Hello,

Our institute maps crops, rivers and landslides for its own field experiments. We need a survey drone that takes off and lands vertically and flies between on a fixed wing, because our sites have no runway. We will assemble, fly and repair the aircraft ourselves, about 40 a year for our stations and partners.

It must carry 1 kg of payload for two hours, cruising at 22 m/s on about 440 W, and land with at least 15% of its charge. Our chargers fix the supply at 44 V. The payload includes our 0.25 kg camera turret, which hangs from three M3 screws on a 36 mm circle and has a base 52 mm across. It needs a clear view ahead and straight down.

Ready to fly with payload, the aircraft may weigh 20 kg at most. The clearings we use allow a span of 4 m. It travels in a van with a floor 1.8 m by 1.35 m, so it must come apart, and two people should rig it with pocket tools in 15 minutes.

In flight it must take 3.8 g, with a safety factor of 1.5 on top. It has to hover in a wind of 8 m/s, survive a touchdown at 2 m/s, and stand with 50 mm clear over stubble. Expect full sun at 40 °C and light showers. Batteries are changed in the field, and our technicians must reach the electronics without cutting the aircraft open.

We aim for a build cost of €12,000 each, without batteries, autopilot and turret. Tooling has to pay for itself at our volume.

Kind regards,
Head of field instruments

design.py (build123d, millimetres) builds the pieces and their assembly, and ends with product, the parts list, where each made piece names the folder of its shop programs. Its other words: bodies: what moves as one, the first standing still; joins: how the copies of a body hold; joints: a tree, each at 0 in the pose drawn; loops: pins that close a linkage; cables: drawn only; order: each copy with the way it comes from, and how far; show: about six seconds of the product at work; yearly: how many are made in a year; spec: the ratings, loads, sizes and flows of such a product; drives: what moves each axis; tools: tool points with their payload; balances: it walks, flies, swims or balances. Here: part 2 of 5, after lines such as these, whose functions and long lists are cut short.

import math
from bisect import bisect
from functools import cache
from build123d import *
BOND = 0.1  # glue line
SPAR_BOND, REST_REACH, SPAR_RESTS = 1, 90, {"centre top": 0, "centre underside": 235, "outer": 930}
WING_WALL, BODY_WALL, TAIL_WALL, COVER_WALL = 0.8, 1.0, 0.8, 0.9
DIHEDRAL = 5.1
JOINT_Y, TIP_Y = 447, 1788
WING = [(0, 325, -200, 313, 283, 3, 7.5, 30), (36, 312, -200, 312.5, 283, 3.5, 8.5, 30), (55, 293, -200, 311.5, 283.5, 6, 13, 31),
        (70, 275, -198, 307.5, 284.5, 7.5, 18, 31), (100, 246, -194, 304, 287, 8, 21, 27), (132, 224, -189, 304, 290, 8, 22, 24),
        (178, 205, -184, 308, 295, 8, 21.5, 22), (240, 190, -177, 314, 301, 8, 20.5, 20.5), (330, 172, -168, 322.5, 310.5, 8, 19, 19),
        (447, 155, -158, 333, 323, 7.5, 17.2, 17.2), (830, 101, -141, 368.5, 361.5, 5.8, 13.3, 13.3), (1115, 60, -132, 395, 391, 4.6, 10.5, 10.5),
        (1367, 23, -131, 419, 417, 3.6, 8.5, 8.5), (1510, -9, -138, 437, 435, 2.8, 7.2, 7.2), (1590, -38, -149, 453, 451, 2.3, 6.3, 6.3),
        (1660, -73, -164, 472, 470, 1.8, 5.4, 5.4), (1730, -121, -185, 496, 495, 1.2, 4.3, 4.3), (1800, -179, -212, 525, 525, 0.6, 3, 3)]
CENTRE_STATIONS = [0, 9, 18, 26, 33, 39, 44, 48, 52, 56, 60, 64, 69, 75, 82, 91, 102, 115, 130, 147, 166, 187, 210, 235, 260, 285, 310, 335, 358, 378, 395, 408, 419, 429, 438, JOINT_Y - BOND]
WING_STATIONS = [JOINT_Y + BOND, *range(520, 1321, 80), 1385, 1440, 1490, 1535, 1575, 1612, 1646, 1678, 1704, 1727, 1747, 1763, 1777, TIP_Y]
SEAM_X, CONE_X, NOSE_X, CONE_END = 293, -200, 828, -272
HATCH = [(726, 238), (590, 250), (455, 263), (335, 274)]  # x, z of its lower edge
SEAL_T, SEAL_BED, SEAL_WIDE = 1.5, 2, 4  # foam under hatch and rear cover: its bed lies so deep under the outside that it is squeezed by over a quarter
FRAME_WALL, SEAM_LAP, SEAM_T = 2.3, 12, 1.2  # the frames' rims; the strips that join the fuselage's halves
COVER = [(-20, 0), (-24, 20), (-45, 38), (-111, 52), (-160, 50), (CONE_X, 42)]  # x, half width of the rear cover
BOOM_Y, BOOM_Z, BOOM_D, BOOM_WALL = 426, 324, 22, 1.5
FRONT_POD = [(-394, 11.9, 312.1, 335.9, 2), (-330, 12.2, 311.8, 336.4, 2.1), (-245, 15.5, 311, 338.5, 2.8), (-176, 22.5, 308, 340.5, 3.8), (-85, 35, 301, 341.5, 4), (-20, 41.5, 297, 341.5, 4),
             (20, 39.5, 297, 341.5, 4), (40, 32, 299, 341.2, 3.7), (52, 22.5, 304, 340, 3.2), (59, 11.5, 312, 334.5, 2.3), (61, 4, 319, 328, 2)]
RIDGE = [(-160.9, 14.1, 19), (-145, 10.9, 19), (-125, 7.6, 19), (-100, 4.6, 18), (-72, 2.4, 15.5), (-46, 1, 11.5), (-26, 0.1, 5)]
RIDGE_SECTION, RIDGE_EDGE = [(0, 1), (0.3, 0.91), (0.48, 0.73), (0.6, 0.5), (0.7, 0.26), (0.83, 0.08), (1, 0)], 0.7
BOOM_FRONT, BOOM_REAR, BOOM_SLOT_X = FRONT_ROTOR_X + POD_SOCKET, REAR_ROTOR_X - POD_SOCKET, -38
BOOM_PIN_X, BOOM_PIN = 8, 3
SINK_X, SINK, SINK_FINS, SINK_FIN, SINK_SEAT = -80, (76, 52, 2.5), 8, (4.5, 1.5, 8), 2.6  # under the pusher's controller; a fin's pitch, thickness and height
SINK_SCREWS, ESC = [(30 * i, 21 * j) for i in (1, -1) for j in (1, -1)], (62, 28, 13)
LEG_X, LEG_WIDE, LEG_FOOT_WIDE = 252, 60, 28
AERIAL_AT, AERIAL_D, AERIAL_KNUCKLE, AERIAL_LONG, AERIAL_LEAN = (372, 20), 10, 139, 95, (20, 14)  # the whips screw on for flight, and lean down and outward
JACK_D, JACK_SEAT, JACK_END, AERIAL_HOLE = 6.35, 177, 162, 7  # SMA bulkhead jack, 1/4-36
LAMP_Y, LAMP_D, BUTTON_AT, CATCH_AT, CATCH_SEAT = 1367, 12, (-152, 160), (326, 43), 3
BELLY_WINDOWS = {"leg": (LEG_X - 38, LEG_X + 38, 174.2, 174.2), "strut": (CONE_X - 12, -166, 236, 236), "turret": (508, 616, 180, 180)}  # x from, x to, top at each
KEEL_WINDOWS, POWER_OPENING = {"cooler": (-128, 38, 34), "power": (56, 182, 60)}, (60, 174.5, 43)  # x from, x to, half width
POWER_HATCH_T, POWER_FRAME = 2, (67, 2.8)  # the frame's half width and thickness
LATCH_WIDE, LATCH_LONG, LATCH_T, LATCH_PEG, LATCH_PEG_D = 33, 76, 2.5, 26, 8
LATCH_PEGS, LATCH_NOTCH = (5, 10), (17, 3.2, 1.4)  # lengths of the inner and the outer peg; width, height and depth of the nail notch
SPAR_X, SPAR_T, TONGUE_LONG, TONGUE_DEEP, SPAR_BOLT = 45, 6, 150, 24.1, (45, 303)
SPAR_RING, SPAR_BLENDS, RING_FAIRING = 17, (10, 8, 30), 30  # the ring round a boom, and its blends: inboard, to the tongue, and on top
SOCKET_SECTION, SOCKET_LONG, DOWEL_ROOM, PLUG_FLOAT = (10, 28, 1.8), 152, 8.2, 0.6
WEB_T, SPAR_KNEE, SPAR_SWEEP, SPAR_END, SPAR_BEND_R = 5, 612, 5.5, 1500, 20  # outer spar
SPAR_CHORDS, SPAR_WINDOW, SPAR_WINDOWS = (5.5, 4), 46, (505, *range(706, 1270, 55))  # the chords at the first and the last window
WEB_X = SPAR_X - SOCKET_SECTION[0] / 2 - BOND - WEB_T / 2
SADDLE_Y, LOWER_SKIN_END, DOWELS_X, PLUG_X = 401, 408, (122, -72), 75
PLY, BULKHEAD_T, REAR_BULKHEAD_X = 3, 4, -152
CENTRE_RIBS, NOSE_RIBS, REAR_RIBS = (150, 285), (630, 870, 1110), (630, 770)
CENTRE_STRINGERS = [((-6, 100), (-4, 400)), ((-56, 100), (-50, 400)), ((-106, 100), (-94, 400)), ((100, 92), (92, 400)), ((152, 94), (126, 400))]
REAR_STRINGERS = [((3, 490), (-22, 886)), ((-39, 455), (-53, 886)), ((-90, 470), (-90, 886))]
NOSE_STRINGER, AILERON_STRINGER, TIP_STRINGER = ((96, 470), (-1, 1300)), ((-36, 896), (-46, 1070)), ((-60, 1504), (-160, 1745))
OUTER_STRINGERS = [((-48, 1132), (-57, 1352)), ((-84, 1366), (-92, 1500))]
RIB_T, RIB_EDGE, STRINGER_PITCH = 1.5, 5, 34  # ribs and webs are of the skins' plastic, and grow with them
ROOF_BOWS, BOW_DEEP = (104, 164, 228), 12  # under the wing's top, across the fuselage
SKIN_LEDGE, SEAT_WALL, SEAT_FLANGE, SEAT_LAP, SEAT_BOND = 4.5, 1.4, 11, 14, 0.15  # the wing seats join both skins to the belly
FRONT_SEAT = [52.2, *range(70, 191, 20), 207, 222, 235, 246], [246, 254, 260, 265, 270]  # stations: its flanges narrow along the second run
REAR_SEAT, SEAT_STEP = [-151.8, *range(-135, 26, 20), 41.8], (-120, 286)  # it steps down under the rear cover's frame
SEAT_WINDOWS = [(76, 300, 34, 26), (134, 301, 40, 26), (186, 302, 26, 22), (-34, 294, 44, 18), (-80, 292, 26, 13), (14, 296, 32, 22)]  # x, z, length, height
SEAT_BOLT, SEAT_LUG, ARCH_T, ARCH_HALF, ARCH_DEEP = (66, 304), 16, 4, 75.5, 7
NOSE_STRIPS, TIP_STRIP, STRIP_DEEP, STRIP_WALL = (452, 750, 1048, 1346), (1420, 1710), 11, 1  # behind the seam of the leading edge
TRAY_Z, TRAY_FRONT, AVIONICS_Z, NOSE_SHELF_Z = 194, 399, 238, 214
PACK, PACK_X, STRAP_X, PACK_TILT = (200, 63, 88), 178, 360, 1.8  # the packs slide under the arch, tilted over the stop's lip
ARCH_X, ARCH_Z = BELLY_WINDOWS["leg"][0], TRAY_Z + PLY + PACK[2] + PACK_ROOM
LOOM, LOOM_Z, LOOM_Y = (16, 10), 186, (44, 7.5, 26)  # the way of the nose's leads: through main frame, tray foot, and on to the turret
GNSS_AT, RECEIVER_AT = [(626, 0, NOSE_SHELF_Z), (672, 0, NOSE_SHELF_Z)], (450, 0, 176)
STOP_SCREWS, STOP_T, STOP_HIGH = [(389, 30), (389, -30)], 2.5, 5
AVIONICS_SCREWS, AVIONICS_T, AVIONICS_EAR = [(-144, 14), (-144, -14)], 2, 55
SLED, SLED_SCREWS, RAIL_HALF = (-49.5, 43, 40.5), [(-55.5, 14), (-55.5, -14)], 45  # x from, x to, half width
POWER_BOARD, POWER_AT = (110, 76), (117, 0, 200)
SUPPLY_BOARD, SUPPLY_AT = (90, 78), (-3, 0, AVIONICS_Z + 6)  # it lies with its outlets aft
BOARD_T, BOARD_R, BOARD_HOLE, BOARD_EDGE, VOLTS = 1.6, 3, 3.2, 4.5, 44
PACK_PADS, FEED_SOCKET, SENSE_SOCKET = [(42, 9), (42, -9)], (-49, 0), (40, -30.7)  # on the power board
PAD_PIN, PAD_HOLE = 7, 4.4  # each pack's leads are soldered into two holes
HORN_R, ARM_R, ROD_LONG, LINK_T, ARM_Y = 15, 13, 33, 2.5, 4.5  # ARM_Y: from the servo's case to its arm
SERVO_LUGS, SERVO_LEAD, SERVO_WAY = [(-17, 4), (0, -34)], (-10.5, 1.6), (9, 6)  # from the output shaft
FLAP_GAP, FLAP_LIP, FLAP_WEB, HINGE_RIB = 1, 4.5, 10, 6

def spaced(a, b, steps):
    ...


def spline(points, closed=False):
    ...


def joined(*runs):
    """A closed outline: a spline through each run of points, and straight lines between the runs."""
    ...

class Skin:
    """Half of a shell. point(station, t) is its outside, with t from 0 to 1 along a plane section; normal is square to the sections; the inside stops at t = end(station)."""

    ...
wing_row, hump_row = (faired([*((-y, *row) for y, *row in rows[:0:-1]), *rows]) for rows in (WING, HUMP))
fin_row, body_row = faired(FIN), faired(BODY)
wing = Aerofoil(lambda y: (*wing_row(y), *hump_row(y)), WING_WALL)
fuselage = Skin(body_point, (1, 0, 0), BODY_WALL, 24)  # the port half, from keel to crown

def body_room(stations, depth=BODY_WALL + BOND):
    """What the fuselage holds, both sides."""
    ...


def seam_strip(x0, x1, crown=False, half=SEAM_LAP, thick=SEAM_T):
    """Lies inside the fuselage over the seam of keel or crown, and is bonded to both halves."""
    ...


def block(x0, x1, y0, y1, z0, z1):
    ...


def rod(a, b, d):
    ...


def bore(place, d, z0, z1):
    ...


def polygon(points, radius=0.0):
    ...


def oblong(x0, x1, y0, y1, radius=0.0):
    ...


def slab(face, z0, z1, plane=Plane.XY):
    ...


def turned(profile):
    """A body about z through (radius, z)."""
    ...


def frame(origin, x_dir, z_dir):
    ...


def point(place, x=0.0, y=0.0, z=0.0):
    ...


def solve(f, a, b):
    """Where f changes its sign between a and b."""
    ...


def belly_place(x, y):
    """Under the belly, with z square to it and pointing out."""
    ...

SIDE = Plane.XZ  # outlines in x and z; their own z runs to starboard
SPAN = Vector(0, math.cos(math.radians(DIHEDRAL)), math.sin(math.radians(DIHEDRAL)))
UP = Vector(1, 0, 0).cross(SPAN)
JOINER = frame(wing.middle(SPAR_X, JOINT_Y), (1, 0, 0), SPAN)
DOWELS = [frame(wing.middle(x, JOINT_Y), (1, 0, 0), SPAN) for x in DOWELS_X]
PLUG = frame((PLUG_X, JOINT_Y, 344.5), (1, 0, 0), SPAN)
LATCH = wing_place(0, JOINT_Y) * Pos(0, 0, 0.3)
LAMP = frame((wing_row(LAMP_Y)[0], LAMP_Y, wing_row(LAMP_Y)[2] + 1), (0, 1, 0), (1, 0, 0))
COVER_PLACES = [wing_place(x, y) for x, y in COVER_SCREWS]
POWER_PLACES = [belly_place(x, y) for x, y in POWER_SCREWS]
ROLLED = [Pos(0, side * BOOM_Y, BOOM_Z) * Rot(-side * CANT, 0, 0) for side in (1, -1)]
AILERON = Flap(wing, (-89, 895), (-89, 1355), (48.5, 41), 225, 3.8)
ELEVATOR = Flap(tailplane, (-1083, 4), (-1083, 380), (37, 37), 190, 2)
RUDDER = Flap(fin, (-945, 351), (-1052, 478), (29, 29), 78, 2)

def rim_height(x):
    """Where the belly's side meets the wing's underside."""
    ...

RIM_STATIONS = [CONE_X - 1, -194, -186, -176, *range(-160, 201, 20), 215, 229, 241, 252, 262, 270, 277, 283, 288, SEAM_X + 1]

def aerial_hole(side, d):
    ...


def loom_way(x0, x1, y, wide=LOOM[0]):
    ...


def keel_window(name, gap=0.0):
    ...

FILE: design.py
def make_front_keel():
    """Joins the belly's halves from the spar bulkhead to the main frame, frames the power hatch, carries the battery tray's rear end and stops the packs"""
    (x0, x1, _), (start, end, half), (wide, thick) = KEEL_WINDOWS["power"], POWER_OPENING, POWER_FRAME
    stop = [(end + 0.5, 160), (x1 + 6, 160), (x1 + 6, TRAY_Z - 16), (PACK_X + 6, TRAY_Z), (PACK_X, TRAY_Z), (PACK_X, TRAY_Z + PLY), (PACK_X - 0.6, TRAY_Z + PLY + 16), (end + 0.5, TRAY_Z + PLY + 16)]
    with BuildPart() as keel:
        add(seam_strip(BULKHEAD_X + BULKHEAD_T + 0.2, ARCH_X - 0.2, False, wide, thick))
        add([block(x1 + 10, ARCH_X, side * SEAM_LAP, side * 99, 100, 300) for side in (1, -1)], mode=Mode.SUBTRACT)
        add((slab(polygon(stop), -34, 34, SIDE) & body_room(spaced(end - 5, x1 + 12, 2), BODY_WALL + 2)).cut(*(block(PACK_X, x1 + 9, y, y + 19, 100, TRAY_Z - 2) for y in (-31.5, -9.5, 12.5))))
        add(keel_window("power") - body_room(spaced(x0 - 2, x1 + 2, 5), POWER_HATCH_T + BOND), mode=Mode.SUBTRACT)
        add([bore(place, 8.4, -10, -POWER_HATCH_T - 0.8) for place in POWER_PLACES])
        add([slab(oblong(start, end, -half, half, 4), 100, 300), *(bore(place, 4, -9, 0) for place in POWER_PLACES)], mode=Mode.SUBTRACT)
    return keel.part


def sink_section():
    (_, wide, base), (pitch, thick, high) = SINK, SINK_FIN
    teeth = [(pitch * (k - (SINK_FINS - 1) / 2) + dy * thick / 2, z) for k in range(SINK_FINS) for dy, z in ((-1, 0), (-1, -high), (1, -high), (1, 0))]
    return [(-wide / 2, 0), *teeth, (wide / 2, 0), (wide / 2, base), (-wide / 2, base)]


def make_heat_sink():
    """A length of finned profile. Its fins stand in the airstream under the belly"""
    with BuildPart() as sink:
        with BuildSketch(Plane.YZ):
            Polygon(*sink_section(), align=None)
        extrude(amount=SINK[0] / 2, both=True)
        with Locations(*SINK_SCREWS):
            Hole(1.7)
    return sink.part


SPINNER = [(10, 0), (10, 2), (7, 4), (7, 13), (5, 17), (2.5, 19)]  # radius, length
SPINNER_THREAD, SPINNER_BAR = (9, 13.5), 11  # tapped and drilled depth, height of the cross hole


def make_spinner():
    """The pusher's nut, M8. One half of its cross hole takes a pin spanner, the other the set screw that locks it"""
    with BuildPart() as nut:
        with BuildSketch(Plane.XZ):
            Polygon((0, 0), *SPINNER, (0, SPINNER[-1][1]), align=None)
        revolve(axis=Axis.Z)
        add([rod((0, 0, 0), (0, 0, SPINNER_THREAD[0]), 8), rod((0, 0, 0), (0, 0, SPINNER_THREAD[1]), 6.8), rod((-9, 0, SPINNER_BAR), (9, 0, SPINNER_BAR), 3)], mode=Mode.SUBTRACT)
    return nut.part


def bulkhead_outline(x, top):
    """The fuselage's section in y and z, from the keel up to top, for a plate whose thinner face is at x."""
    end = solve(lambda t: fuselage.at(x, t, BODY_WALL + BOND).Z - top, 0.2, 0.8)
    run = [Vector(p.Y, p.Z) for p in (fuselage.at(x, t, BODY_WALL + BOND) for t in spaced(0, end, 14))]
    return [*(Vector(-p.X, p.Y) for p in run[:0:-1]), Vector(0, run[0].Y), *run[1:]]


BULKHEAD_X = SPAR_X + SPAR_T / 2


def make_spar_bulkhead():
    """Bolted to the centre spar, and bonded into the belly. It carries the avionics tray's rails, and the supply sled slides through it"""
    with BuildPart() as plate:
        with BuildSketch():
            add(Face(joined(bulkhead_outline(BULKHEAD_X, 272), [Vector(62, 272)], [Vector(58, 314)], [Vector(-58, 314)], [Vector(-62, 272)])))
            add(oblong(-51, 51, 208, 284, 10), mode=Mode.SUBTRACT)
            add(oblong(-AVIONICS_EAR - 0.3, AVIONICS_EAR + 0.3, AVIONICS_Z - AVIONICS_T - 0.2, AVIONICS_Z + 0.2), mode=Mode.SUBTRACT)
            with Locations(SPAR_BOLT, (-SPAR_BOLT[0], SPAR_BOLT[1])):
                Circle(2.25, mode=Mode.SUBTRACT)
        extrude(amount=BULKHEAD_T)
    return plate.part


def make_rear_bulkhead():
    """The avionics tray is screwed to its ledge, under the rear cover"""
    with BuildPart() as plate:
        with BuildSketch():
            add(Face(joined(bulkhead_outline(REAR_BULKHEAD_X - PLY, 274))))
            add([oblong(-44, 44, AVIONICS_Z + 6, 300, 8), *(oblong(y - 8, y + 8, AVIONICS_Z - 1, 270, 6) for y in (33, -33))], mode=Mode.SUBTRACT)
        extrude(amount=-PLY)
        with BuildSketch():
            add(oblong(-22, 22, AVIONICS_Z - AVIONICS_T - 6, AVIONICS_Z - AVIONICS_T, 1))
        extrude(amount=14)
        add([rod((y, AVIONICS_Z - 9, x - REAR_BULKHEAD_X), (y, AVIONICS_Z, x - REAR_BULKHEAD_X), 4) for x, y in AVIONICS_SCREWS], mode=Mode.SUBTRACT)
    return plate.part


def make_battery_tray():
    """Lies on the front keel, the main frame and the tray foot, under the screws of the pack stop"""
    with BuildPart() as tray:
        with BuildSketch():
            edge = [(PACK_X + 0.3, 36), (PACK_X + 47, 60), (STRAP_X - 11, 60), (STRAP_X - 11, 52), (STRAP_X + 11, 52), (STRAP_X + 11, 60), (TRAY_FRONT, 60)]
            add(polygon([*((x, -y) for x, y in edge), *edge[::-1]], 1.5))
            with Locations((LEG_X, 0), (SEAM_X + 28, 0)), GridLocations(1, 56, 1, 2):
                RectangleRounded(26, 36, 8, mode=Mode.SUBTRACT)
            with Locations(*STOP_SCREWS):
                Circle(1.7, mode=Mode.SUBTRACT)
            with Locations(AERIAL_AT, (AERIAL_AT[0], -AERIAL_AT[1])):
                Circle(4.5, mode=Mode.SUBTRACT)  # the aerials' jacks go in here
        extrude(amount=PLY)
    return tray.part


def make_tray_foot():
    """Carries the battery tray's front end, the aerials and the control receiver, joins the keel under the hatch, and keeps the leads out of the packs' way"""
    x, (bed_x, _, bed_z), (jack_x, jack_y) = STOP_SCREWS[0][0], RECEIVER_AT, AERIAL_AT
    keep = [block(x - 1.5, x + 1.5, -99, 99, 100, 400), *(rod((u, v, 100), (u, v, 400), 9) for u, v in STOP_SCREWS), *(rod((jack_x, y, 100), (jack_x, y, JACK_SEAT), 12) for y in (jack_y, -jack_y))]
    with BuildPart() as foot:
        add(body_room(spaced(jack_x - 9, x + 8, 2)) & block(0, 999, -46, 46, 100, TRAY_Z))
        add(body_room(spaced(jack_x - 10, x + 9, 2), BODY_WALL + 1.9).cut(*keep), mode=Mode.SUBTRACT)
        add(seam_strip(HATCH[-1][0] + 9.2, BELLY_WINDOWS["turret"][0] - 6.2))
        add([block(bed_x - 20, bed_x + 20, -10, 10, body_row(bed_x + 20)[1] + 1.6, bed_z), block(bed_x - 3, bed_x + 3, -LOOM_Y[2], LOOM_Y[2], bed_z - 1.8, bed_z)])
        for y in (LOOM_Y[2], -LOOM_Y[2]):
            add(slab(oblong(y - LOOM[0] / 2 - 1.6, y + LOOM[0] / 2 + 1.6, bed_z - 1, LOOM_Z + LOOM[1] / 2 + 1.6, 3), bed_x - 3, bed_x + 3, Plane.YZ) - loom_way(bed_x - 4, bed_x + 4, y))
        add([*(rod((u, v, TRAY_Z - 8), (u, v, TRAY_Z), 4) for u, v in STOP_SCREWS), loom_way(x - 2, x + 2, 0, 2 * LOOM_Y[1] + LOOM[0]), *(aerial_hole(side, JACK_D + 0.15) for side in (1, -1))], mode=Mode.SUBTRACT)
    return foot.part


def make_pack_stop():
    """Set against the packs' front faces on its slots; they lift over its lip"""
    x, floor = PACK_X + PACK[0], TRAY_Z + PLY
    with BuildPart() as stop:
        with BuildSketch(Plane.XY.offset(floor)):
            add(oblong(x, TRAY_FRONT, -42, 42))
            with Locations(*STOP_SCREWS):
                SlotCenterToCenter(3, 3.4, mode=Mode.SUBTRACT)
        extrude(amount=STOP_T)
        add(block(x, x + 4, -42, 42, floor, floor + STOP_HIGH))
    return stop.part


def board_holes(size, at=(0, 0, 0)):
    return [(at[0] + i * (size[0] / 2 - BOARD_EDGE), at[1] + j * (size[1] / 2 - BOARD_EDGE)) for i in (1, -1) for j in (1, -1)]


def make_power_hatch():
    """Closes the belly under the power board, and carries it. With its four screws out, it hangs on the leads' loops with every plug and the fuse in the open"""
    (x0, x1, _), top = KEEL_WINDOWS["power"], POWER_AT[2]
    with BuildPart() as lid:
        add(body_room(spaced(x0 - 2, x1 + 2, 4), 0))
        add(keel_window("power", 0.3), mode=Mode.INTERSECT)
        add(body_room(spaced(x0 - 3, x1 + 3, 5), POWER_HATCH_T), mode=Mode.SUBTRACT)
        add([rod((x, y, belly_place(x, y).position.Z + POWER_HATCH_T * 0.7), (x, y, top), 8) for x, y in board_holes(POWER_BOARD, POWER_AT)])
        add([*(rod((x, y, top - 9), (x, y, top), 2.3) for x, y in board_holes(POWER_BOARD, POWER_AT)), *(bore(place, 3.4, -4, 1) for place in POWER_PLACES)], mode=Mode.SUBTRACT)
        add(rod((x1 - 12, 0, 150), (x1 - 12, 0, 190), 3), mode=Mode.SUBTRACT)  # drain
    return lid.part


def make_avionics_tray():
    """A shelf for the autopilot, under the rear cover, and two rails for the supply sled, whose ears lie in the spar bulkhead"""
    front, under, (mouth, _, half) = BULKHEAD_X + BULKHEAD_T, AVIONICS_Z - AVIONICS_T, SLED
    edge = [(REAR_BULKHEAD_X + 0.3, 22), (-110, 22), (-64, RAIL_HALF), (front - 16, RAIL_HALF), (front - 8, AVIONICS_EAR), (front, AVIONICS_EAR)]
    rim = [(-136, 22), *edge[1:3], (-56, RAIL_HALF), (-56, RAIL_HALF - 2), (-63.5, RAIL_HALF - 2), (-109.5, 20), (-136, 20)]
    with BuildPart() as tray:
        with BuildSketch(Plane.XY.offset(under)):
            Polygon(*((x, -y) for x, y in edge), *edge[::-1], align=None)
            with Locations(*AVIONICS_SCREWS):
                Circle(1.8, mode=Mode.SUBTRACT)
        extrude(amount=AVIONICS_T)
        for side in (1, -1):
            add([slab(polygon([(x, side * y) for x, y in rim]), under + 1, AVIONICS_Z + 4), block(-64, front, side * (half - 2), side * RAIL_HALF, under - 3, AVIONICS_Z + 3)])
        add([rod((x, y, under - 5), (x, y, under), 8.4) for x, y in SLED_SCREWS])
        add([block(mouth - 0.5, front + 1, -half - 0.4, half + 0.4, under - 0.3, AVIONICS_Z + 0.3), *(rod((x, y, under - 6), (x, y, AVIONICS_Z), 4) for x, y in SLED_SCREWS)], mode=Mode.SUBTRACT)
    return tray.part


def make_supply_sled():
    """Carries the supply board and both radios. With its two screws out, under the rear cover, it slides forward off its rails and drops out of the power hatch"""
    rear, front, half = SLED
    with BuildPart() as sled:
        with BuildSketch(Plane.XY.offset(AVIONICS_Z)):
            add(oblong(rear, front, -half, half, 3))
        extrude(amount=-AVIONICS_T)
        with BuildSketch(Plane.XY.offset(AVIONICS_Z)):
            add(oblong(SLED_SCREWS[0][0] - 5, rear + 6, -19, 19, 3))
            with Locations(*SLED_SCREWS):
                Circle(1.8, mode=Mode.SUBTRACT)
        extrude(amount=AVIONICS_T)
        with BuildSketch(Plane.XY.offset(AVIONICS_Z)):
            with Locations(*board_holes(SUPPLY_BOARD, SUPPLY_AT)):
                Circle(3.5)
        extrude(amount=SUPPLY_AT[2] - AVIONICS_Z)
        add(block(front - 2, front, -34, 34, AVIONICS_Z - 7, AVIONICS_Z))
        add([rod((u, v, AVIONICS_Z - 3), (u, v, SUPPLY_AT[2]), 2.3) for u, v in board_holes(SUPPLY_BOARD, SUPPLY_AT)], mode=Mode.SUBTRACT)
    return sled.part


def bare_board(size, pads=()):
    with BuildPart() as board:
        with BuildSketch():
            RectangleRounded(*size, BOARD_R)
            with Locations(*board_holes(size)):
                Circle(BOARD_HOLE / 2, mode=Mode.SUBTRACT)
            for at in pads:
                with Locations(at), GridLocations(2 * PAD_PIN, 0, 2, 1):
                    Circle(PAD_HOLE / 2, mode=Mode.SUBTRACT)
        extrude(amount=BOARD_T)
    return board.part


def make_power_board():
    return bare_board(POWER_BOARD, PACK_PADS)


def make_supply_board():
    return bare_board(SUPPLY_BOARD)


def make_damping_pad():
    """Foam under the autopilot"""
    with BuildPart() as pad:
        with BuildSketch():
            RectangleRounded(54, 36, 4)
        extrude(amount=5)
    return pad.part


# ---------------------------------------------------------------- centre wing
def cover_outline(grow=0.0, rear=CONE_X - 5):
    """The rear cover's plan, open toward the tail cone."""
    half = [Vector(x + grow * (1 - y / 52), y + grow * min(y / 45, 1)) for x, y in COVER]
    run = [*(Vector(p.X, -p.Y) for p in half[:0:-1]), *half]
    return Face(Wire([Edge.make_spline(run), *Wire.make_polygon([run[-1], (rear, run[-1].Y), (rear, run[0].Y), run[0]], close=False).edges()]))


def latch_notch():
    return slab(polygon([(point(LATCH, i * (LATCH_WIDE / 2 + 0.4), j * (LATCH_LONG / 2 + 0.4), -1).X, point(LATCH, i * (LATCH_WIDE / 2 + 0.4), j * (LATCH_LONG / 2 + 0.4), -1).Y)
                         for i, j in ((-1, -1), (1, -1), (1, 1), (-1, 1))], 3.4), 300, 400)


def boom_notches():
    """Where the boom stands through the upper skin, at the nose and ahead of the trailing edge."""
    r = BOOM_D / 2 + 0.25
    run = [Vector(solve(lambda x: wing.on(x, BOOM_Y - r * math.sin(a), 1, WING_WALL).Z - BOOM_Z - r * math.cos(a), -158, 0) + 1, r * math.sin(a)) for a in spaced(0, math.pi / 2, 5)]
    run = [Vector(p.X, BOOM_Y + s * p.Y) for s, points in ((-1, run[:0:-1]), (1, run)) for p in points]
    rear = Face(Wire([spline(run), *Wire.make_polygon([run[-1], (-180, run[-1].Y), (-180, run[0].Y), run[0]], close=False).edges()]))
    return [slab(rear, 300, 400), rod((wing_row(BOOM_Y)[0] + 4.5, BOOM_Y, 300), (wing_row(BOOM_Y)[0] + 4.5, BOOM_Y, 400), 24)]


FULL_STATIONS = [*(-y for y in CENTRE_STATIONS[:0:-1]), *CENTRE_STATIONS]
COVER_STATIONS = [y for y in FULL_STATIONS if abs(y) <= 64]
LOWER_STATIONS = [y for y in CENTRE_STATIONS if 44 <= y <= LOWER_SKIN_END]
rear_cover = Skin(wing.half[1].point, (0, -1, 0), COVER_WALL, end=wing.half[1].end)


def make_centre_upper_skin():
    with BuildPart() as skin:
        add(wing.half[1].shell(FULL_STATIONS))
        add([block(SEAM_X - BOND, 400, -99, 99, 200, 400), slab(cover_outline(0.2), 200, 400), *boom_notches(), latch_notch()], mode=Mode.SUBTRACT)
        split(bisect_by=Plane.XZ, keep=Keep.BOTTOM)
        mirror(about=Plane.XZ)
        add(rod((*BUTTON_AT, 200), (*BUTTON_AT, 400), 13.4), mode=Mode.SUBTRACT)
    return skin.part


def make_rear_cover():
    with BuildPart() as cover:
        add(rear_cover.shell(COVER_STATIONS))
        add(slab(cover_outline(-0.2), 200, 400), mode=Mode.INTERSECT)
        add([bore(place, 3.4, -3, 3) for place in COVER_PLACES], mode=Mode.SUBTRACT)
    return cover.part


def cover_band(start, thick):
    """What lies under the rear cover's outside, from a depth on."""
    def strip(y):
        run = [wing.on(x, y, 1, start) for x in spaced(-8, CONE_X + 0.5, 6)]
        return joined(run, [p - Vector(0, 0, thick + abs(y) / 40) for p in run[::-1]])
    return Solid.make_loft([strip(y) for y in COVER_STATIONS])


def cover_seal_room(grow, top):
    """A ring outside the cover's screws, from the seal's bed up to a depth."""
    def strip(y):
        return joined(*([wing.on(x, y, 1, depth) for x in spaced(-8, CONE_X + 0.5, 6)[::turn]] for depth, turn in ((top, 1), (SEAL_BED, -1))))
    plan = (cover_outline(grow - 1) & oblong(CONE_X + 1.5 - grow, 0, -99, 99)) - (cover_outline(-4.5 - grow) & oblong(CONE_X + 5 + grow, 0, -99, 99))
    return Solid.make_loft([strip(y) for y in COVER_STATIONS]) & slab(plan, 200, 400)


def make_cover_seal():
    """Foam tape, laid round the rear cover's opening"""
    return cover_seal_room(0, SEAL_BED - SEAL_T)

def make_cover_frame():
    """A ledge under the upper skin, with the rear cover's inserts and the groove of its seal"""
    with BuildPart() as ledge:
        add(cover_band(COVER_WALL + 1.5 * BOND, 2.6))
        add(slab(cover_outline(5), 200, 400), mode=Mode.INTERSECT)
        add(slab(cover_outline(-14) & oblong(CONE_X + 16, 0, -99, 99), 200, 400), mode=Mode.SUBTRACT)
        add(cover_seal_room(0.3, 0), mode=Mode.SUBTRACT)
        add([bore(place, 8.4, -8.5, -2.4) for place in COVER_PLACES])
        add([bore(place, 4, -9, 1) for place in COVER_PLACES], mode=Mode.SUBTRACT)
    return ledge.part


@cache
def make_left_centre_lower_skin():
    edge = [Vector(x, rim_height(x).Y - SKIN_LEDGE) for x in RIM_STATIONS]
    with BuildPart() as skin:
        add(wing.half[-1].shell(LOWER_STATIONS))
        add([slab(Face(Wire([Edge.make_spline(edge), *Wire.make_polygon([edge[-1], (SEAM_X + 1, 0), (CONE_X - 1, 0), edge[0]], close=False).edges()])), 200, 400), block(SEAM_X - 1, 400, 0, 99, 200, 400)], mode=Mode.SUBTRACT)
        add(slab(oblong(SPAR_X - SPAR_T / 2 - 1, SPAR_X + SPAR_T / 2 + 1, SADDLE_Y + 3, JOINT_Y, 1.6), 200, 400), mode=Mode.SUBTRACT)  # room for the spar's ring
    return skin.part


def make_right_centre_lower_skin():
    return mirror(make_left_centre_lower_skin(), Plane.XZ)


def seat_web(x):
    """The y of the inner face of a wing seat's web."""
    return rim_height(x).Y - SKIN_LEDGE - 0.6 - SEAT_WALL


def wing_seat(*runs):
    """The wing's root rib. It takes the lower skin's edge in a groove, has a flange on each skin, and laps the belly's side"""
    def section(x):
        inner = seat_web(x)
        outer, nose = inner + SEAT_WALL, solve(lambda y: wing_row(y)[0] - max(x, ARCH_X), 40, 400)
        ys = spaced(inner, min(outer + SEAT_FLANGE, nose - 4.5), 5)
        top, top_under, foot, foot_over = ([wing.on(x, y, side, WING_WALL + SEAT_BOND + more) for y in (ys if (side, more) == (1, 0) else spaced(outer, ys[-1], 5))] for side in (1, -1) for more in (0, SEAT_WALL - 0.2))
        groove = wing.on(x, outer, -1).Z - 0.8
        start = solve(lambda t: fuselage.at(x, t, BODY_WALL + SEAT_BOND).Z - groove, 0.3, 0.9)
        end = solve(lambda t: fuselage.at(x, t).Z - groove + SEAT_LAP, 0.3, 0.9)
        lap = [fuselage.at(x, t, BODY_WALL + SEAT_BOND) for t in spaced(start, end, 3)]
        lap_inside = [fuselage.at(x, t, BODY_WALL + SEAT_BOND + SEAT_WALL) for t in spaced(end, start + (end - start) * 0.4, 3)]
        return joined(top, top_under[::-1], foot_over, foot[::-1], [Vector(x, outer, groove)], lap, lap_inside, [Vector(x, inner, groove - SEAT_WALL)])
    with BuildPart() as seat:
        add([Solid.make_loft([section(x) for x in stations]) for stations in runs])
        with BuildSketch(SIDE):
            for x, z, long, high in SEAT_WINDOWS:
                with Locations((x, z)):
                    RectangleRounded(long, high, 6)
        extrude(amount=-100, mode=Mode.SUBTRACT)
    return seat.part


@cache
def make_left_front_seat():
    """Its lug is bolted to the main frame's arch"""
    (y, z), web = SEAT_BOLT, seat_web(ARCH_X) + SEAT_WALL / 2
    with BuildPart() as seat:
        add(wing_seat(*FRONT_SEAT))
        with BuildSketch(Plane.YZ.offset(ARCH_X)):
            Polygon((y - SEAT_LUG / 2, z - SEAT_LUG / 3), (web, z - SEAT_LUG), (web, z + SEAT_LUG * 0.75), (y - SEAT_LUG / 2, z + SEAT_LUG / 3), align=None)
            with Locations(SEAT_BOLT):
                Circle(2.25, mode=Mode.SUBTRACT)
        extrude(amount=-ARCH_T)
    return seat.part


def make_right_front_seat():
    return mirror(make_left_front_seat(), Plane.XZ)


@cache
def make_left_rear_seat():
    with BuildPart() as seat:
        add(wing_seat(REAR_SEAT))
        add(block(CONE_X, SEAT_STEP[0], 0, 100, SEAT_STEP[1], 400), mode=Mode.SUBTRACT)
    return seat.part


def make_right_rear_seat():
    return mirror(make_left_rear_seat(), Plane.XZ)


def roof_bow(x):
    """Stiffens the wing's top from seat to seat; drawn in y and z"""
    half = min(seat_web(x + dx) for dx in (-RIB_T / 2, RIB_T / 2)) - BOND / 2
    top = [Vector(y, web_edge(x, RIB_T, y, 1)) for y in spaced(-half, half, 32)]
    under = min(p.Y for p in top) - BOW_DEEP + 2
    with BuildPart() as bow:
        with BuildSketch():
            add(Face(joined(top, [Vector(half, under)], [Vector(-half, under)])))
        extrude(amount=RIB_T / 2, both=True)
    return bow.part


def make_roof_bow_a():
    return roof_bow(ROOF_BOWS[0])


def make_roof_bow_b():
    return roof_bow(ROOF_BOWS[1])


def make_roof_bow_c():
    return roof_bow(ROOF_BOWS[2])


def web_edge(x, thick, y, side, bond=1.5 * BOND):
    """The height of a web's upper or lower edge, a glue line under the skin."""
    return side * min(side * wing.on(x + dx, y, side, WING_WALL + bond).Z for dx in (-thick / 2, thick / 2))


def spar_edge(x, thick, y, side):
    rest = SPAR_RESTS["outer" if y > JOINT_Y else "centre top" if side > 0 else "centre underside"]
    return web_edge(x, thick, y, side, BOND + (SPAR_BOND - BOND) * math.sin(math.pi / 2 * min(abs(y - rest) / REST_REACH, 1)) ** 2)


def make_centre_spar():
    """Drawn in y and z. It rings both booms, with every corner there blended, and ends in the tongues of the outer wings"""
    def edge(y, side):
        return Vector(y, spar_edge(SPAR_X, SPAR_T, y, side))

    def tongue(s, h):
        p = JOINER.position + SPAN * s + UP * h
        return Vector(p.Y, p.Z)
    ys, h = CENTRE_STATIONS[:-2], TONGUE_DEEP / 2
    ends = [(-18, -h), (TONGUE_LONG - 8, -h), (TONGUE_LONG, 2 - h), (TONGUE_LONG, h - 2), (TONGUE_LONG - 8, h), (-7, h)]
    with BuildPart() as spar:
        with BuildSketch():
            add(Face(joined([Vector(0, edge(69, -1).Y)], [edge(y, -1) for y in ys if 69 <= y < SADDLE_Y], [edge(BOOM_Y, -1)], *([tongue(s, v)] for s, v in ends), [edge(y, 1) for y in ys[::-1]])))
            with Locations((BOOM_Y, BOOM_Z)):
                Circle(SPAR_RING)
            for corner, radius in zip((edge(BOOM_Y - SPAR_RING, -1), tongue(-4, -h), tongue(*ends[-1])), SPAR_BLENDS):
                fillet(vertices().sort_by_distance(corner)[0], radius)
            with Locations((BOOM_Y, BOOM_Z)):
                Circle(BOOM_D / 2 + BOND, mode=Mode.SUBTRACT)
            for y in range(70, 340, 66):
                add(polygon([edge(y, -1) + Vector(0, 7.5), edge(y + 58, -1) + Vector(0, 7.5), edge(y + 58, 1) - Vector(0, 7.5), edge(y, 1) - Vector(0, 7.5)], 8), mode=Mode.SUBTRACT)
            add(polygon([tongue(70, -3), tongue(TONGUE_LONG - 14, -6), tongue(TONGUE_LONG - 14, 6), tongue(70, 3)], 2.8), mode=Mode.SUBTRACT)
            with Locations(SPAR_BOLT):
                Circle(2.25, mode=Mode.SUBTRACT)
            mirror(about=Plane.YZ)
            with Locations((0, SPAR_BOLT[1])):
                SlotOverall(60, 20, mode=Mode.SUBTRACT)
        extrude(amount=SPAR_T / 2, both=True)
    return spar.part


def web_x(y):
    """The middle of the outer spar."""
    return WEB_X - max(y - SPAR_KNEE, 0) * math.tan(math.radians(SPAR_SWEEP))


def rib_place(y):
    return frame((0, y, wing_row(y)[2]), (1, 0, 0), -SPAN)


def rib_span(y, nose):
    """Where a rib starts at the spar, and where it ends."""
    x, half = (SPAR_X, SPAR_T / 2 + BOND) if y < JOINT_Y else (web_x(y), WEB_T / 2 + 0.3)
    le, te = wing_row(y + RIB_T)[:2]
    return (x + half, le - STRIP_DEEP - 0.3) if nose else (x - half, te + 18)


def crossing(y, nose):
    """The stringers that a rib crosses, from the spar outward."""
    return [line for line in (*CENTRE_STRINGERS, *REAR_STRINGERS, NOSE_STRINGER) if (y, nose) in crossed_ribs(line)]


def rib_bays(y, nose):
    """Middle and width of each bay of a rib, from the spar outward."""
    start, end = rib_span(y, nose)
    xs = [start, *(line_x(line, y) for line in crossing(y, nose)), *[end] * nose]
    return [((a + b) / 2, abs(b - a)) for a, b in zip(xs, xs[1:])]


def rib(y, nose):
    """A rib ahead of the spar or behind it, square to the wing; its holes lighten it and pass the cables, its slots take the stringers"""
    origin = rib_place(y).position

    def height(u, side):
        found = []
        for face in (-RIB_T / 2, RIB_T / 2):
            p = origin
            for _ in range(3):
                p = wing.on(u, y + face / SPAN.Y - (p.Z - origin.Z) * SPAN.Z / SPAN.Y, side, wing.under)
            found.append(side * (p - origin).dot(UP))
        return side * min(found)
    xs = spaced(*rib_span(y, nose), 9)
    with BuildPart() as plate:
        with BuildSketch():
            add(Face(joined([Vector(u, height(u, 1)) for u in xs], [Vector(u, height(u, -1)) for u in xs[::-1]])))
            for u, wide in rib_bays(y, nose):
                with Locations((u, (height(u, 1) + height(u, -1)) / 2)):
                    Circle(round(min(height(u, 1) - height(u, -1), wide - RIB_T) / 2 - RIB_EDGE), mode=Mode.SUBTRACT)
            for line in crossing(y, nose):
                lap, room = lap_point(line, y) - origin, lap_room(line)
                add(oblong(lap.X - room, lap.X + room, lap.dot(UP) - 0.3, 60), mode=Mode.SUBTRACT)
        extrude(amount=RIB_T / 2, both=True)
    return plate.part


def rib_hole(y, nose, k=0):
    """The middle of a rib's hole."""
    return wing.middle(rib_bays(y, nose)[k][0], y)


def line_x(line, y):
    (x0, y0), (x1, y1) = line
    return x0 + (x1 - x0) * (y - y0) / (y1 - y0)


def crossed_ribs(line):
    """Station and kind of the ribs that a stringer crosses."""
    nose = line[0][0] > SPAR_X
    return [(y, nose) for y in (*CENTRE_RIBS, *(NOSE_RIBS if nose else REAR_RIBS)) if line[0][1] < y < line[1][1]]


def lap_point(line, y):
    """Where a stringer and a rib are halved into each other."""
    y -= (wing.middle(line_x(line, y), y).Z - wing_row(y)[2]) * SPAN.Z / SPAN.Y
    return wing.middle(line_x(line, y), y)


def lap_room(line):
    return RIB_T / 2 + 0.25 + 2.5 * abs(line_x(line, 1) - line_x(line, 0))


def stringer_place(line):
    along = Vector(*line[1]) - Vector(*line[0])
    return frame((*line[0], 0), along, along.cross(Vector(0, 0, 1)))


def stringer_holes(line):
    """Middle and radius of each hole."""
    ys = [y for y in range(line[0][1] + 20, line[1][1] - 15, STRINGER_PITCH) if all(abs(y - station) > 18 for station, _ in crossed_ribs(line))]
    holes = [(wing.middle(x, y), min(round((wing.on(x, y, 1) - wing.on(x, y, -1)).Z / 2 - RIB_EDGE), 12)) for y in ys for x in [line_x(line, y)]]
    return [(at, r) for at, r in holes if r >= 3]


def stringer(line):
    """A web from skin to skin, halved over the ribs"""
    into = stringer_place(line).inverse()

    def flat(p):
        return Vector(point(into, *p).X, p.Z)
    ys = spaced(line[0][1], line[1][1], 10)
    upper, lower = ([flat(Vector(line_x(line, y), y, web_edge(line_x(line, y), RIB_T, y, side))) for y in ys] for side in (1, -1))
    with BuildPart() as web:
        with BuildSketch():
            add(Face(joined(lower, upper[::-1])))
            for at, r in stringer_holes(line):
                with Locations(flat(at)):
                    Circle(r, mode=Mode.SUBTRACT)
            for y, _ in crossed_ribs(line):
                room = lap_room(line)
                add(Pos(flat(lap_point(line, y))) * Rot(0, 0, DIHEDRAL) * oblong(-room, room, -40, 0.3), mode=Mode.SUBTRACT)
        extrude(amount=RIB_T / 2, both=True)
    return web.part


def make_centre_stringer_a():
    return stringer(CENTRE_STRINGERS[0])


def make_centre_stringer_b():
    return stringer(CENTRE_STRINGERS[1])


def make_centre_stringer_c():
    return stringer(CENTRE_STRINGERS[2])


def make_centre_stringer_d():
    return stringer(CENTRE_STRINGERS[3])


def make_centre_stringer_e():
    return stringer(CENTRE_STRINGERS[4])


def nose_strip(surface, stations, front=2, hollow=True, play=0.05):
    """Lies behind the seam of a leading edge, and laps both skins"""
    def section(y):
        le, depth = surface.row(y)[0], surface.under + play

        def run(side, start, under):
            return [surface.on(le - x, y, side, under) for x in spaced(start, STRIP_DEEP, 5)]
        inside = [run(1, front + 2.5, depth + STRIP_WALL)[::-1], run(-1, front + 2.5, depth + STRIP_WALL)] if hollow else []
        return joined(run(1, front, depth), *inside, run(-1, front, depth)[::-1])
    with BuildPart() as strip:
        add(Solid.make_loft([section(y) for y in stations]))
    return strip.part


@cache
def make_left_centre_nose_strip():
    return nose_strip(wing, [y for y in CENTRE_STATIONS if 100 < y < SADDLE_Y], 2.5, play=0.12)


def make_right_centre_nose_strip():
    return mirror(make_left_centre_nose_strip(), Plane.XZ)


def make_centre_nose_rib_a():
    return rib(CENTRE_RIBS[0], True)


def make_centre_nose_rib_b():
    return rib(CENTRE_RIBS[1], True)


def make_centre_rear_rib_a():
    return rib(CENTRE_RIBS[0], False)


def make_centre_rear_rib_b():
    return rib(CENTRE_RIBS[1], False)


FAIRING_X = wing_row(BOOM_Y - 12)[0] + 0.5


def boom_line(d, x0=-200, x1=200):
    return rod((x0, BOOM_Y, BOOM_Z), (x1, BOOM_Y, BOOM_Z), d)


def boom_sleeve(rows):
    """A body about the boom's axis through (radius, x)."""
    return Pos(0, BOOM_Y, BOOM_Z) * Plane.YZ.location * turned([(0, rows[0][1]), *rows, (0, rows[-1][1])])


def saddle(front, rear, keel, pockets):
    """Fills the wing round the boom, closes its underside there, and swells to the spar's ring. The boom goes in dry, and the glue is injected through a port in each pocket."""
    ys, r = spaced(SADDLE_Y, JOINT_Y - BOND, 2), BOOM_D / 2 + 2.5
    rows = [(SPAR_RING, front), (r, front - RING_FAIRING), (r, rear)] if front else [(SPAR_RING, rear), (r, rear + RING_FAIRING), (r, FAIRING_X - 12), (FRONT_POD[0][1], FAIRING_X - BOND)]
    with BuildPart() as part:
        add(wing.room(ys, front, rear))
        if not front:
            add(boom_line(2 * FRONT_POD[0][1] - BOND, FAIRING_X - 5.5, FAIRING_X - BOND))  # a collar, which runs on into the front fairing
        add(boom_sleeve(rows) & block(-200, 200, 0, 500, 200, keel))
        for a, b in pockets:
            add(wing.room([SADDLE_Y + 2, JOINT_Y - 2.5], a, b, (-3, 2.5)) - boom_line(BOOM_D + 3.4), mode=Mode.SUBTRACT)
        add([boom_line(BOOM_D + 2 * BOND), *(rod(((a + b) / 2, BOOM_Y, BOOM_Z), ((a + b) / 2, BOOM_Y, 400), 3) for a, b in pockets)], mode=Mode.SUBTRACT)
    return part.part


def latch_seat(peg):
    """The bed of the latch plate, and the hole of one of its pegs."""
    return [LATCH * slab(oblong(-LATCH_WIDE / 2 - 0.3, LATCH_WIDE / 2 + 0.3, -LATCH_LONG / 2 - 0.3, LATCH_LONG / 2 + 0.3, 3.3), -LATCH_T, 5),
            bore(LATCH * Pos(0, peg * LATCH_PEG, 0), LATCH_PEG_D + 0.3, -LATCH_T - LATCH_PEGS[peg > 0] - 0.4, 0)]


def plug_seat():
    return PLUG * block(-11.1, 11.1, -3.6, 3.6, -12, 12)


@cache
def make_left_front_saddle():
    """Takes the front dowel and the wing's socket"""
    with BuildPart() as part:
        add(saddle(None, BULKHEAD_X + BOND, 328, [(112, PLUG_X + 14), (PLUG_X - 14, BULKHEAD_X + 3)]))
        add([bore(DOWELS[0], DOWEL_ROOM, -9, 3), plug_seat(), PLUG * block(-9, 9, -2.8, 12, -60, -11), block(PLUG_X - 9, PLUG_X + 9, 390, 411, 324, 360)], mode=Mode.SUBTRACT)
    return part.part


def make_right_front_saddle():
    return mirror(make_left_front_saddle(), Plane.XZ)


@cache
def make_left_rear_saddle():
    """Takes the latch's inner peg, the rear dowel in a slot, and the pin that sets the boom's place and roll"""
    with BuildPart() as part:
        add(saddle(SPAR_X - SPAR_T / 2 - BOND, -138, 322.5, [(39, 19), (-19, -62), (-82, -112)]))
        add([DOWELS[1] * slab(oblong(-4.8, 4.8, -DOWEL_ROOM / 2, DOWEL_ROOM / 2, 4), -9, 3), *latch_seat(-1), bore(ROLLED[0] * Pos(BOOM_PIN_X, 0, 0), BOOM_PIN + BOND, -20, 0),
             slab(oblong(BOOM_SLOT_X - 22, BOOM_SLOT_X + 22, 321.5, 333, 4), -BOOM_Y, -390, SIDE), block(-16, 16, 390, 410, 324, 340)], mode=Mode.SUBTRACT)
    return part.part


def make_right_rear_saddle():
    return mirror(make_left_rear_saddle(), Plane.XZ)


@cache
def make_left_boom_ridge():
    """Blends the rear fairing into the wing's top."""
    def section(x, high, half):
        shares = [*((-u, h) for u, h in RIDGE_SECTION[:0:-1]), *RIDGE_SECTION]
        foot = [wing.on(x, BOOM_Y + u * half, 1) + Vector(0, 0, 1.5 * BOND) for u, _ in shares]
        return joined([p + Vector(0, 0, RIDGE_EDGE + h * high) for p, (_, h) in zip(foot, shares)], foot[::-1])
    r = BOOM_D / 2 + BOND
    with BuildPart() as ridge:
        add(Solid.make_loft([section(*row) for row in RIDGE]))
        add(slab(oblong(BOOM_Y - r, BOOM_Y + r, 280, BOOM_Z + r, r - 0.01), -200, 0, Plane.YZ), mode=Mode.SUBTRACT)
    return ridge.part


def make_right_boom_ridge():
    return mirror(make_left_boom_ridge(), Plane.XZ)


def make_wing_latch():
    """Its pegs bridge the wing joint; a screw from below draws the outer one home."""
    with BuildPart() as latch:
        with BuildSketch():
            RectangleRounded(LATCH_WIDE, LATCH_LONG, 3)
        extrude(amount=-LATCH_T)
        for side, long in zip((-1, 1), LATCH_PEGS):  # pegs
            add(Pos(0, side * LATCH_PEG, -LATCH_T) * turned([(0, 0), (LATCH_PEG_D / 2, 0), (LATCH_PEG_D / 2, 0.35 - long), (LATCH_PEG_D / 2 - 0.35, -long), (0, -long)]))
        add([bore(Pos(0, LATCH_PEG, -LATCH_T), d, -LATCH_PEGS[1], end) for d, end in ((4, -2.5), (3.3, -0.8))], mode=Mode.SUBTRACT)
        with BuildSketch():
            with Locations((0, -LATCH_PEG - 1)):
                SlotOverall(*LATCH_NOTCH[:2])
        extrude(amount=-LATCH_NOTCH[2], mode=Mode.SUBTRACT)
    return latch.part


# ---------------------------------------------------------------- outer wings
def lamp_notch():
    x = LAMP.position.X
    return slab(oblong(x - 13.2, x + 30, LAMP_Y - LAMP_D / 2 - 0.2, LAMP_Y + LAMP_D / 2 + 0.2, 1.6), 300, 600)


LATCH_SCREW = LATCH * Pos(0, LATCH_PEG, -22.5) * Rot(180, 0, 0)


@cache
def make_left_wing_upper_skin():
    with BuildPart() as skin:
        add(wing.half[1].shell(WING_STATIONS))
        add([AILERON.gap(1), latch_notch(), lamp_notch()], mode=Mode.SUBTRACT)
    return skin.part


def make_right_wing_upper_skin():
    return mirror(make_left_wing_upper_skin(), Plane.XZ)


@cache
def make_left_wing_lower_skin():
    hole = point(LATCH_SCREW, z=8)
    with BuildPart() as skin:
        add(wing.half[-1].shell(WING_STATIONS))
        add([AILERON.gap(-1), AILERON.window(), lamp_notch(), rod((hole.X, hole.Y, 300), (hole.X, hole.Y, 400), 9)], mode=Mode.SUBTRACT)
    return skin.part


def make_right_wing_lower_skin():
    return mirror(make_left_wing_lower_skin(), Plane.XZ)


SPAR_START, SPAR_HOLE_Y, SPAR_HOLE_D = JOINT_Y + 4.3, 690, 10
GROMMET = Pos(wing.middle(web_x(SPAR_HOLE_Y), SPAR_HOLE_Y)) * Rot(0, 0, SPAR_SWEEP) * Plane.YZ.location
SPAR_STATIONS = [SPAR_START, *range(530, 1331, 100), 1390, 1450, SPAR_END]


@cache
def make_left_wing_spar():
    """A girder from skin to skin, with one bend past the joiner socket"""
    lead = (SPAR_BEND_R + WEB_T / 2) * math.tan(math.radians(SPAR_SWEEP / 2))
    swept = Vector(-math.sin(math.radians(SPAR_SWEEP)), math.cos(math.radians(SPAR_SWEEP)))
    knee, end = Vector(WEB_X, SPAR_KNEE), Vector(web_x(SPAR_END + 5), SPAR_END + 5)

    def face(offset):
        a, b = Vector(offset, 0), Vector(swept.Y, -swept.X) * offset
        return [Edge.make_line(Vector(WEB_X, JOINT_Y) + a, knee - Vector(0, lead) + a), Edge.make_tangent_arc(knee - Vector(0, lead) + a, (0, 1), knee + swept * lead + b), Edge.make_line(knee + swept * lead + b, end + b)]
    ahead, behind = face(WEB_T / 2), face(-WEB_T / 2)
    with BuildPart() as spar:
        add(slab(Face(Wire([*ahead, Edge.make_line(ahead[-1] @ 1, behind[-1] @ 1), *behind, Edge.make_line(ahead[0] @ 0, behind[0] @ 0)])), 300, 500))
        add(slab(wing_spar_side(), -100, 100, Plane.YZ), mode=Mode.INTERSECT)
    return spar.part


def wing_spar_side():
    upper, lower = ([Vector(y, spar_edge(web_x(y), WEB_T, y, side)) for y in SPAR_STATIONS] for side in (1, -1))
    windows = [polygon([(y + dy, spar_edge(web_x(y + dy), WEB_T, y + dy, side) - side * chord) for dy, side in ((0, -1), (SPAR_WINDOW, -1), (SPAR_WINDOW, 1), (0, 1))], 2.5)
               for y, chord in zip(SPAR_WINDOWS, spaced(*SPAR_CHORDS, len(SPAR_WINDOWS) - 1))]
    return Face(Wire([Edge.make_spline(upper), Edge.make_line(upper[-1], lower[-1]), Edge.make_spline(lower), Edge.make_line(lower[0], upper[0])]),
                [Pos(SPAR_HOLE_Y, GROMMET.position.Z) * Wire.make_circle(SPAR_HOLE_D / 2), *(window.outer_wire() for window in windows)])


def make_right_wing_spar():
    return mirror(make_left_wing_spar(), Plane.XZ)


def make_joiner_socket():
    """Box tube for the centre spar's tongue"""
    wide, high, wall = SOCKET_SECTION
    with BuildPart() as socket:
        with BuildSketch():
            Rectangle(wide, high)
            Rectangle(wide - 2 * wall, high - 2 * wall, mode=Mode.SUBTRACT)
        extrude(amount=SOCKET_LONG)
    return socket.part


@cache
def make_left_root_rib():
    """Carries the dowels, the plug and the latch"""
    y = JOINT_Y + BOND
    plan = oblong(-200, 200, y - 1, y + 4).fuse(*(oblong(x - half, x + half, y, y + long) for x, half, long in ((0, 12, 39), (PLUG_X, 13.5, 14.5), *((x, 7, 19) for x in DOWELS_X))), oblong(-19, 19, y, y + 10))
    with BuildPart() as part:
        add(wing.room(spaced(y, y + 42, 2), None, -138))
        add([slab(face, 300, 400) for face in plan.clean().faces()], mode=Mode.INTERSECT)
        add([JOINER * block(*(side * (size / 2 + BOND) for size in SOCKET_SECTION[:2] for side in (-1, 1)), -5, 20), plug_seat(), PLUG * block(-8, 8, -2.8, 2.8, 0, 20), *(bore(place, 8.1, -3, 16) for place in DOWELS), *latch_seat(1)], mode=Mode.SUBTRACT)
        add([bore(LATCH_SCREW, 4.5, -12, 0), bore(LATCH_SCREW, 8, 0, 12)], mode=Mode.SUBTRACT)
    return part.part


def make_right_root_rib():
    return mirror(make_left_root_rib(), Plane.XZ)


def make_nose_rib_a():
    return rib(NOSE_RIBS[0], True)


def make_nose_rib_b():
    return rib(NOSE_RIBS[1], True)


def make_nose_rib_c():
    return rib(NOSE_RIBS[2], True)


def make_rear_rib_a():
    return rib(REAR_RIBS[0], False)


def make_rear_rib_b():
    return rib(REAR_RIBS[1], False)


def make_rear_stringer_a():
    return stringer(REAR_STRINGERS[0])


def make_rear_stringer_b():
    return stringer(REAR_STRINGERS[1])


def make_rear_stringer_c():
    return stringer(REAR_STRINGERS[2])


def make_nose_stringer():
    return stringer(NOSE_STRINGER)


def make_aileron_stringer():
    return stringer(AILERON_STRINGER)


def make_outer_stringer_a():
    return stringer(OUTER_STRINGERS[0])


def make_outer_stringer_b():
    return stringer(OUTER_STRINGERS[1])


def make_tip_stringer():
    return stringer(TIP_STRINGER)


@cache
def wing_nose_strip(k):
    """In lengths that fit the printer."""
    return nose_strip(wing, spaced(NOSE_STRIPS[k] + BOND, NOSE_STRIPS[k + 1] - BOND, 6))


def make_left_nose_strip_a():
    return wing_nose_strip(0)


def make_right_nose_strip_a():
    return mirror(wing_nose_strip(0), Plane.XZ)


def make_left_nose_strip_b():
    return wing_nose_strip(1)


def make_right_nose_strip_b():
    return mirror(wing_nose_strip(1), Plane.XZ)


def make_left_nose_strip_c():
    return wing_nose_strip(2)


def make_right_nose_strip_c():
    return mirror(wing_nose_strip(2), Plane.XZ)


@cache
def make_left_tip_nose_strip():
    with BuildPart() as strip:
        add(nose_strip(wing, WING_STATIONS, 2.5, False, 0.08))
        add(block(-300, 100, *TIP_STRIP, 300, 600), mode=Mode.INTERSECT)
    return strip.part


def make_right_tip_nose_strip():
    return mirror(make_left_tip_nose_strip(), Plane.XZ)


@cache
def make_left_lamp_seat():
    x = LAMP.position.X
    with BuildPart() as seat:
        add(wing.room(spaced(LAMP_Y - 9, LAMP_Y + 9, 2), x - 5, x - 19))
        add([bore(LAMP, LAMP_D + 0.2, -13, 9), bore(LAMP, 5, -30, 0), block(x - 13, x, LAMP_Y - 4, LAMP_Y + 4, 300, 600)], mode=Mode.SUBTRACT)
    return seat.part


def make_right_lamp_seat():
    return mirror(make_left_lamp_seat(), Plane.XZ)


def end_cap(surface, y, long):
    """Rounds off the end of a flying surface, and plugs it."""
    def ring(f):
        at = y + math.copysign(BOND, long) + (long - math.copysign(BOND, long)) * f
        le, te = surface.row(at)[:2]
        middle = surface.middle(te + 0.35 * (le - te), at)
        return joined(*([middle + (p - middle) * (1 - 0.4 * f ** 3) for p in run] for run in surface.section(at, depth=0)))
    le, te = surface.row(y)[:2]
    with BuildPart() as cap:
        add(Solid.make_loft([ring(f) for f in (0, 0.35, 0.65, 0.87, 1)]))
        add(surface.room(spaced(y - 0.8 * long, y + 0.15 * long, 2), le - 6, te + 0.45 * (le - te), surface.under + 0.05))
    return cap.part


@cache
def make_left_wing_tip():
    return end_cap(wing, TIP_Y, WING[-1][0] - TIP_Y)


def make_right_wing_tip():
    return mirror(make_left_wing_tip(), Plane.XZ)


# ---------------------------------------------------------------- control surfaces
PIN_LONG, PIN_DEEP, HORN_TAB, MORTISE = 16, 9, (-14, -7), (7.6, LINK_T + 0.2)


def flap_section(flap, y):
    r, chord = (a + (b - a) * y / flap.long for a, b in (flap.noses, flap.chords))
    s, c = math.sin(flap.wedge), math.cos(flap.wedge)
    corners = [(-r * s, y, r * c), (-chord, y, (r - chord * s) / c), (-chord, y, (chord * s - r) / c), (-r * s, y, -r * c)]
    return Wire([*Wire.make_polygon(corners, close=False).edges(), Edge.make_three_point_arc(corners[-1], (r, y, 0), corners[0])])


def control_surface(flap):
    with BuildPart() as surface:
        add(Solid.make_loft([flap_section(flap, 0), flap_section(flap, flap.long)], ruled=True))
        add([rod((0, 0, 0), (0, PIN_DEEP, 0), 2.05), rod((0, flap.long, 0), (0, flap.long - PIN_DEEP, 0), 2.05)], mode=Mode.SUBTRACT)
        with BuildSketch(Plane(Pos(sum(HORN_TAB) / 2, flap.horn, 0) * Rot(0, math.degrees(flap.wedge), 0))):
            SlotCenterToCenter(*MORTISE)  # for the horn, square to the lower face
        extrude(amount=10, both=True, mode=Mode.SUBTRACT)
    return surface.part


def make_aileron():
    return control_surface(AILERON)


def make_elevator():
    return control_surface(ELEVATOR)


def make_rudder():
    return control_surface(RUDDER)


def make_horn():
    """Drawn in the surface's x and z."""
    with BuildPart() as horn:
        with BuildSketch():
            Polygon((HORN_TAB[0], 2.4), (HORN_TAB[0], -6), (-1.8, -HORN_R - 2.4), (1.8, -HORN_R + 2.4), (HORN_TAB[1], -6), (HORN_TAB[1], 2.4), align=None)
            with Locations((0, -HORN_R)):
                Circle(3)
                Circle(1.015, mode=Mode.SUBTRACT)
        extrude(amount=LINK_T / 2, both=True)
    return horn.part


def flap_web(flap, y0, y1):
    """Closes the fixed surface ahead of a flap; drawn in the flap's y and z"""
    def edge(y, side):
        found = []
        for x in (FLAP_WEB - RIB_T / 2, FLAP_WEB + RIB_T / 2):
            z = 0
            for _ in range(3):
                p = point(flap.place, x, y, z)
                z = point(flap.place.inverse(), *flap.surface.on(p.X, p.Y, side, flap.surface.under)).Z
            found.append(side * z)
        return y, side * min(found)
    with BuildPart() as web:
        with BuildSketch():
            add(polygon([*(edge(y, -1) for y in spaced(y0, y1, 5)), *(edge(y, 1) for y in spaced(y1, y0, 5))]))
        extrude(amount=RIB_T / 2, both=True)
    return web.part


def make_aileron_web():
    return flap_web(AILERON, 0.3 - FLAP_GAP, AILERON.long + FLAP_GAP - 0.3)


def make_elevator_web():
    return flap_web(ELEVATOR, 0.3 - FLAP_GAP - 8 - ELEVATOR.long, ELEVATOR.long + FLAP_GAP - 0.3)


def flap_room(flap, x0, x1, y0, y1, steps=3):
    """The room between the skins, round an oblong of the flap's plan."""
    ys = [point(flap.place, x, y).Y for x in (x0, x1) for y in (y0, y1)]
    stations = spaced(min(ys) - 4, max(ys) + 4, steps)
    surface = flap.surface
    return Solid.make_loft([joined(*(surface.half[side].run(y, surface.under, 0.2, 0.96)[::side] for side in (1, -1))) for y in stations])


def hinge_span(flap, end):
    """Along the hinge line: where the rib at the inner (0) or outer (1) end lies."""
    return (flap.long + FLAP_GAP, flap.long + FLAP_GAP + HINGE_RIB) if end else (-FLAP_GAP - HINGE_RIB, -FLAP_GAP)


def hinge_holes(flap):
    return flap.place * rod((0, -20, 0), (0, flap.long + 20, 0), 2.2)


def hinge_rib(flap, end, front):
    """Carries a hinge pin"""
    y0, y1 = hinge_span(flap, end)
    with BuildPart() as part:
        add(flap_room(flap, -12, front, y0, y1))
        add(flap.box(-12, front, y0, y1), mode=Mode.INTERSECT)
        add([hinge_holes(flap), *(flap.place * rod((x, y0 - 1, -x / 25), (x, y1 + 1, -x / 25), 7) for x in range(24, int(front) - 6, 18))], mode=Mode.SUBTRACT)
    return part.part


def spar_reach(y):
    return web_x(y) - WEB_T / 2 - 0.7 - AILERON.place.position.X


@cache
def make_left_inner_hinge_rib():
    return hinge_rib(AILERON, 0, spar_reach(AILERON.place.position.Y))


def make_right_inner_hinge_rib():
    return mirror(make_left_inner_hinge_rib(), Plane.XZ)


@cache
def make_left_outer_hinge_rib():
    return hinge_rib(AILERON, 1, spar_reach(point(AILERON.place, y=AILERON.long).Y + 8))


def make_right_outer_hinge_rib():
    return mirror(make_left_outer_hinge_rib(), Plane.XZ)


def bay_plan(flap):
    return FLAP_WEB + RIB_T / 2 + BOND, flap.servo_x + 11.5, flap.horn - ARM_Y - 41, flap.horn - ARM_Y + 11.5

def bay_cuts(flap):
    """Room for the servo, its arm and its cover, a way for its plug that is open toward the cover, and the pilot holes of its screws."""
    (x0, x1), (z0, z1) = ((at - size / 2, at + size / 2) for at, size in zip(SERVO_LEAD, SERVO_WAY))
    cuts = [block(-22.3, 8.15, -30.15, 0.15, -20, 5.1), block(-22.3, 9.7, -38.8, 9.3, -20, 0.75), block(-9, 8.15, 0, 8.6, -20, 4.8),
            block(x0, x1, -50, -29, z0, z1), *(rod((x, y, 0), (x, y, 20), 1.7) for x, y in SERVO_LUGS)]
    return [flap.servo * cut for cut in cuts]


def servo_bay(flap):
    with BuildPart() as bay:
        add(flap_room(flap, *bay_plan(flap)))
        add(flap.box(*bay_plan(flap)), mode=Mode.INTERSECT)
        for cut in bay_cuts(flap):
            add(cut, mode=Mode.SUBTRACT)
    return bay.part


@cache
def make_left_aileron_bay():
    return servo_bay(AILERON)


def make_right_aileron_bay():
    return mirror(make_left_aileron_bay(), Plane.XZ)


SERVO_SCREW_Z = -3.6
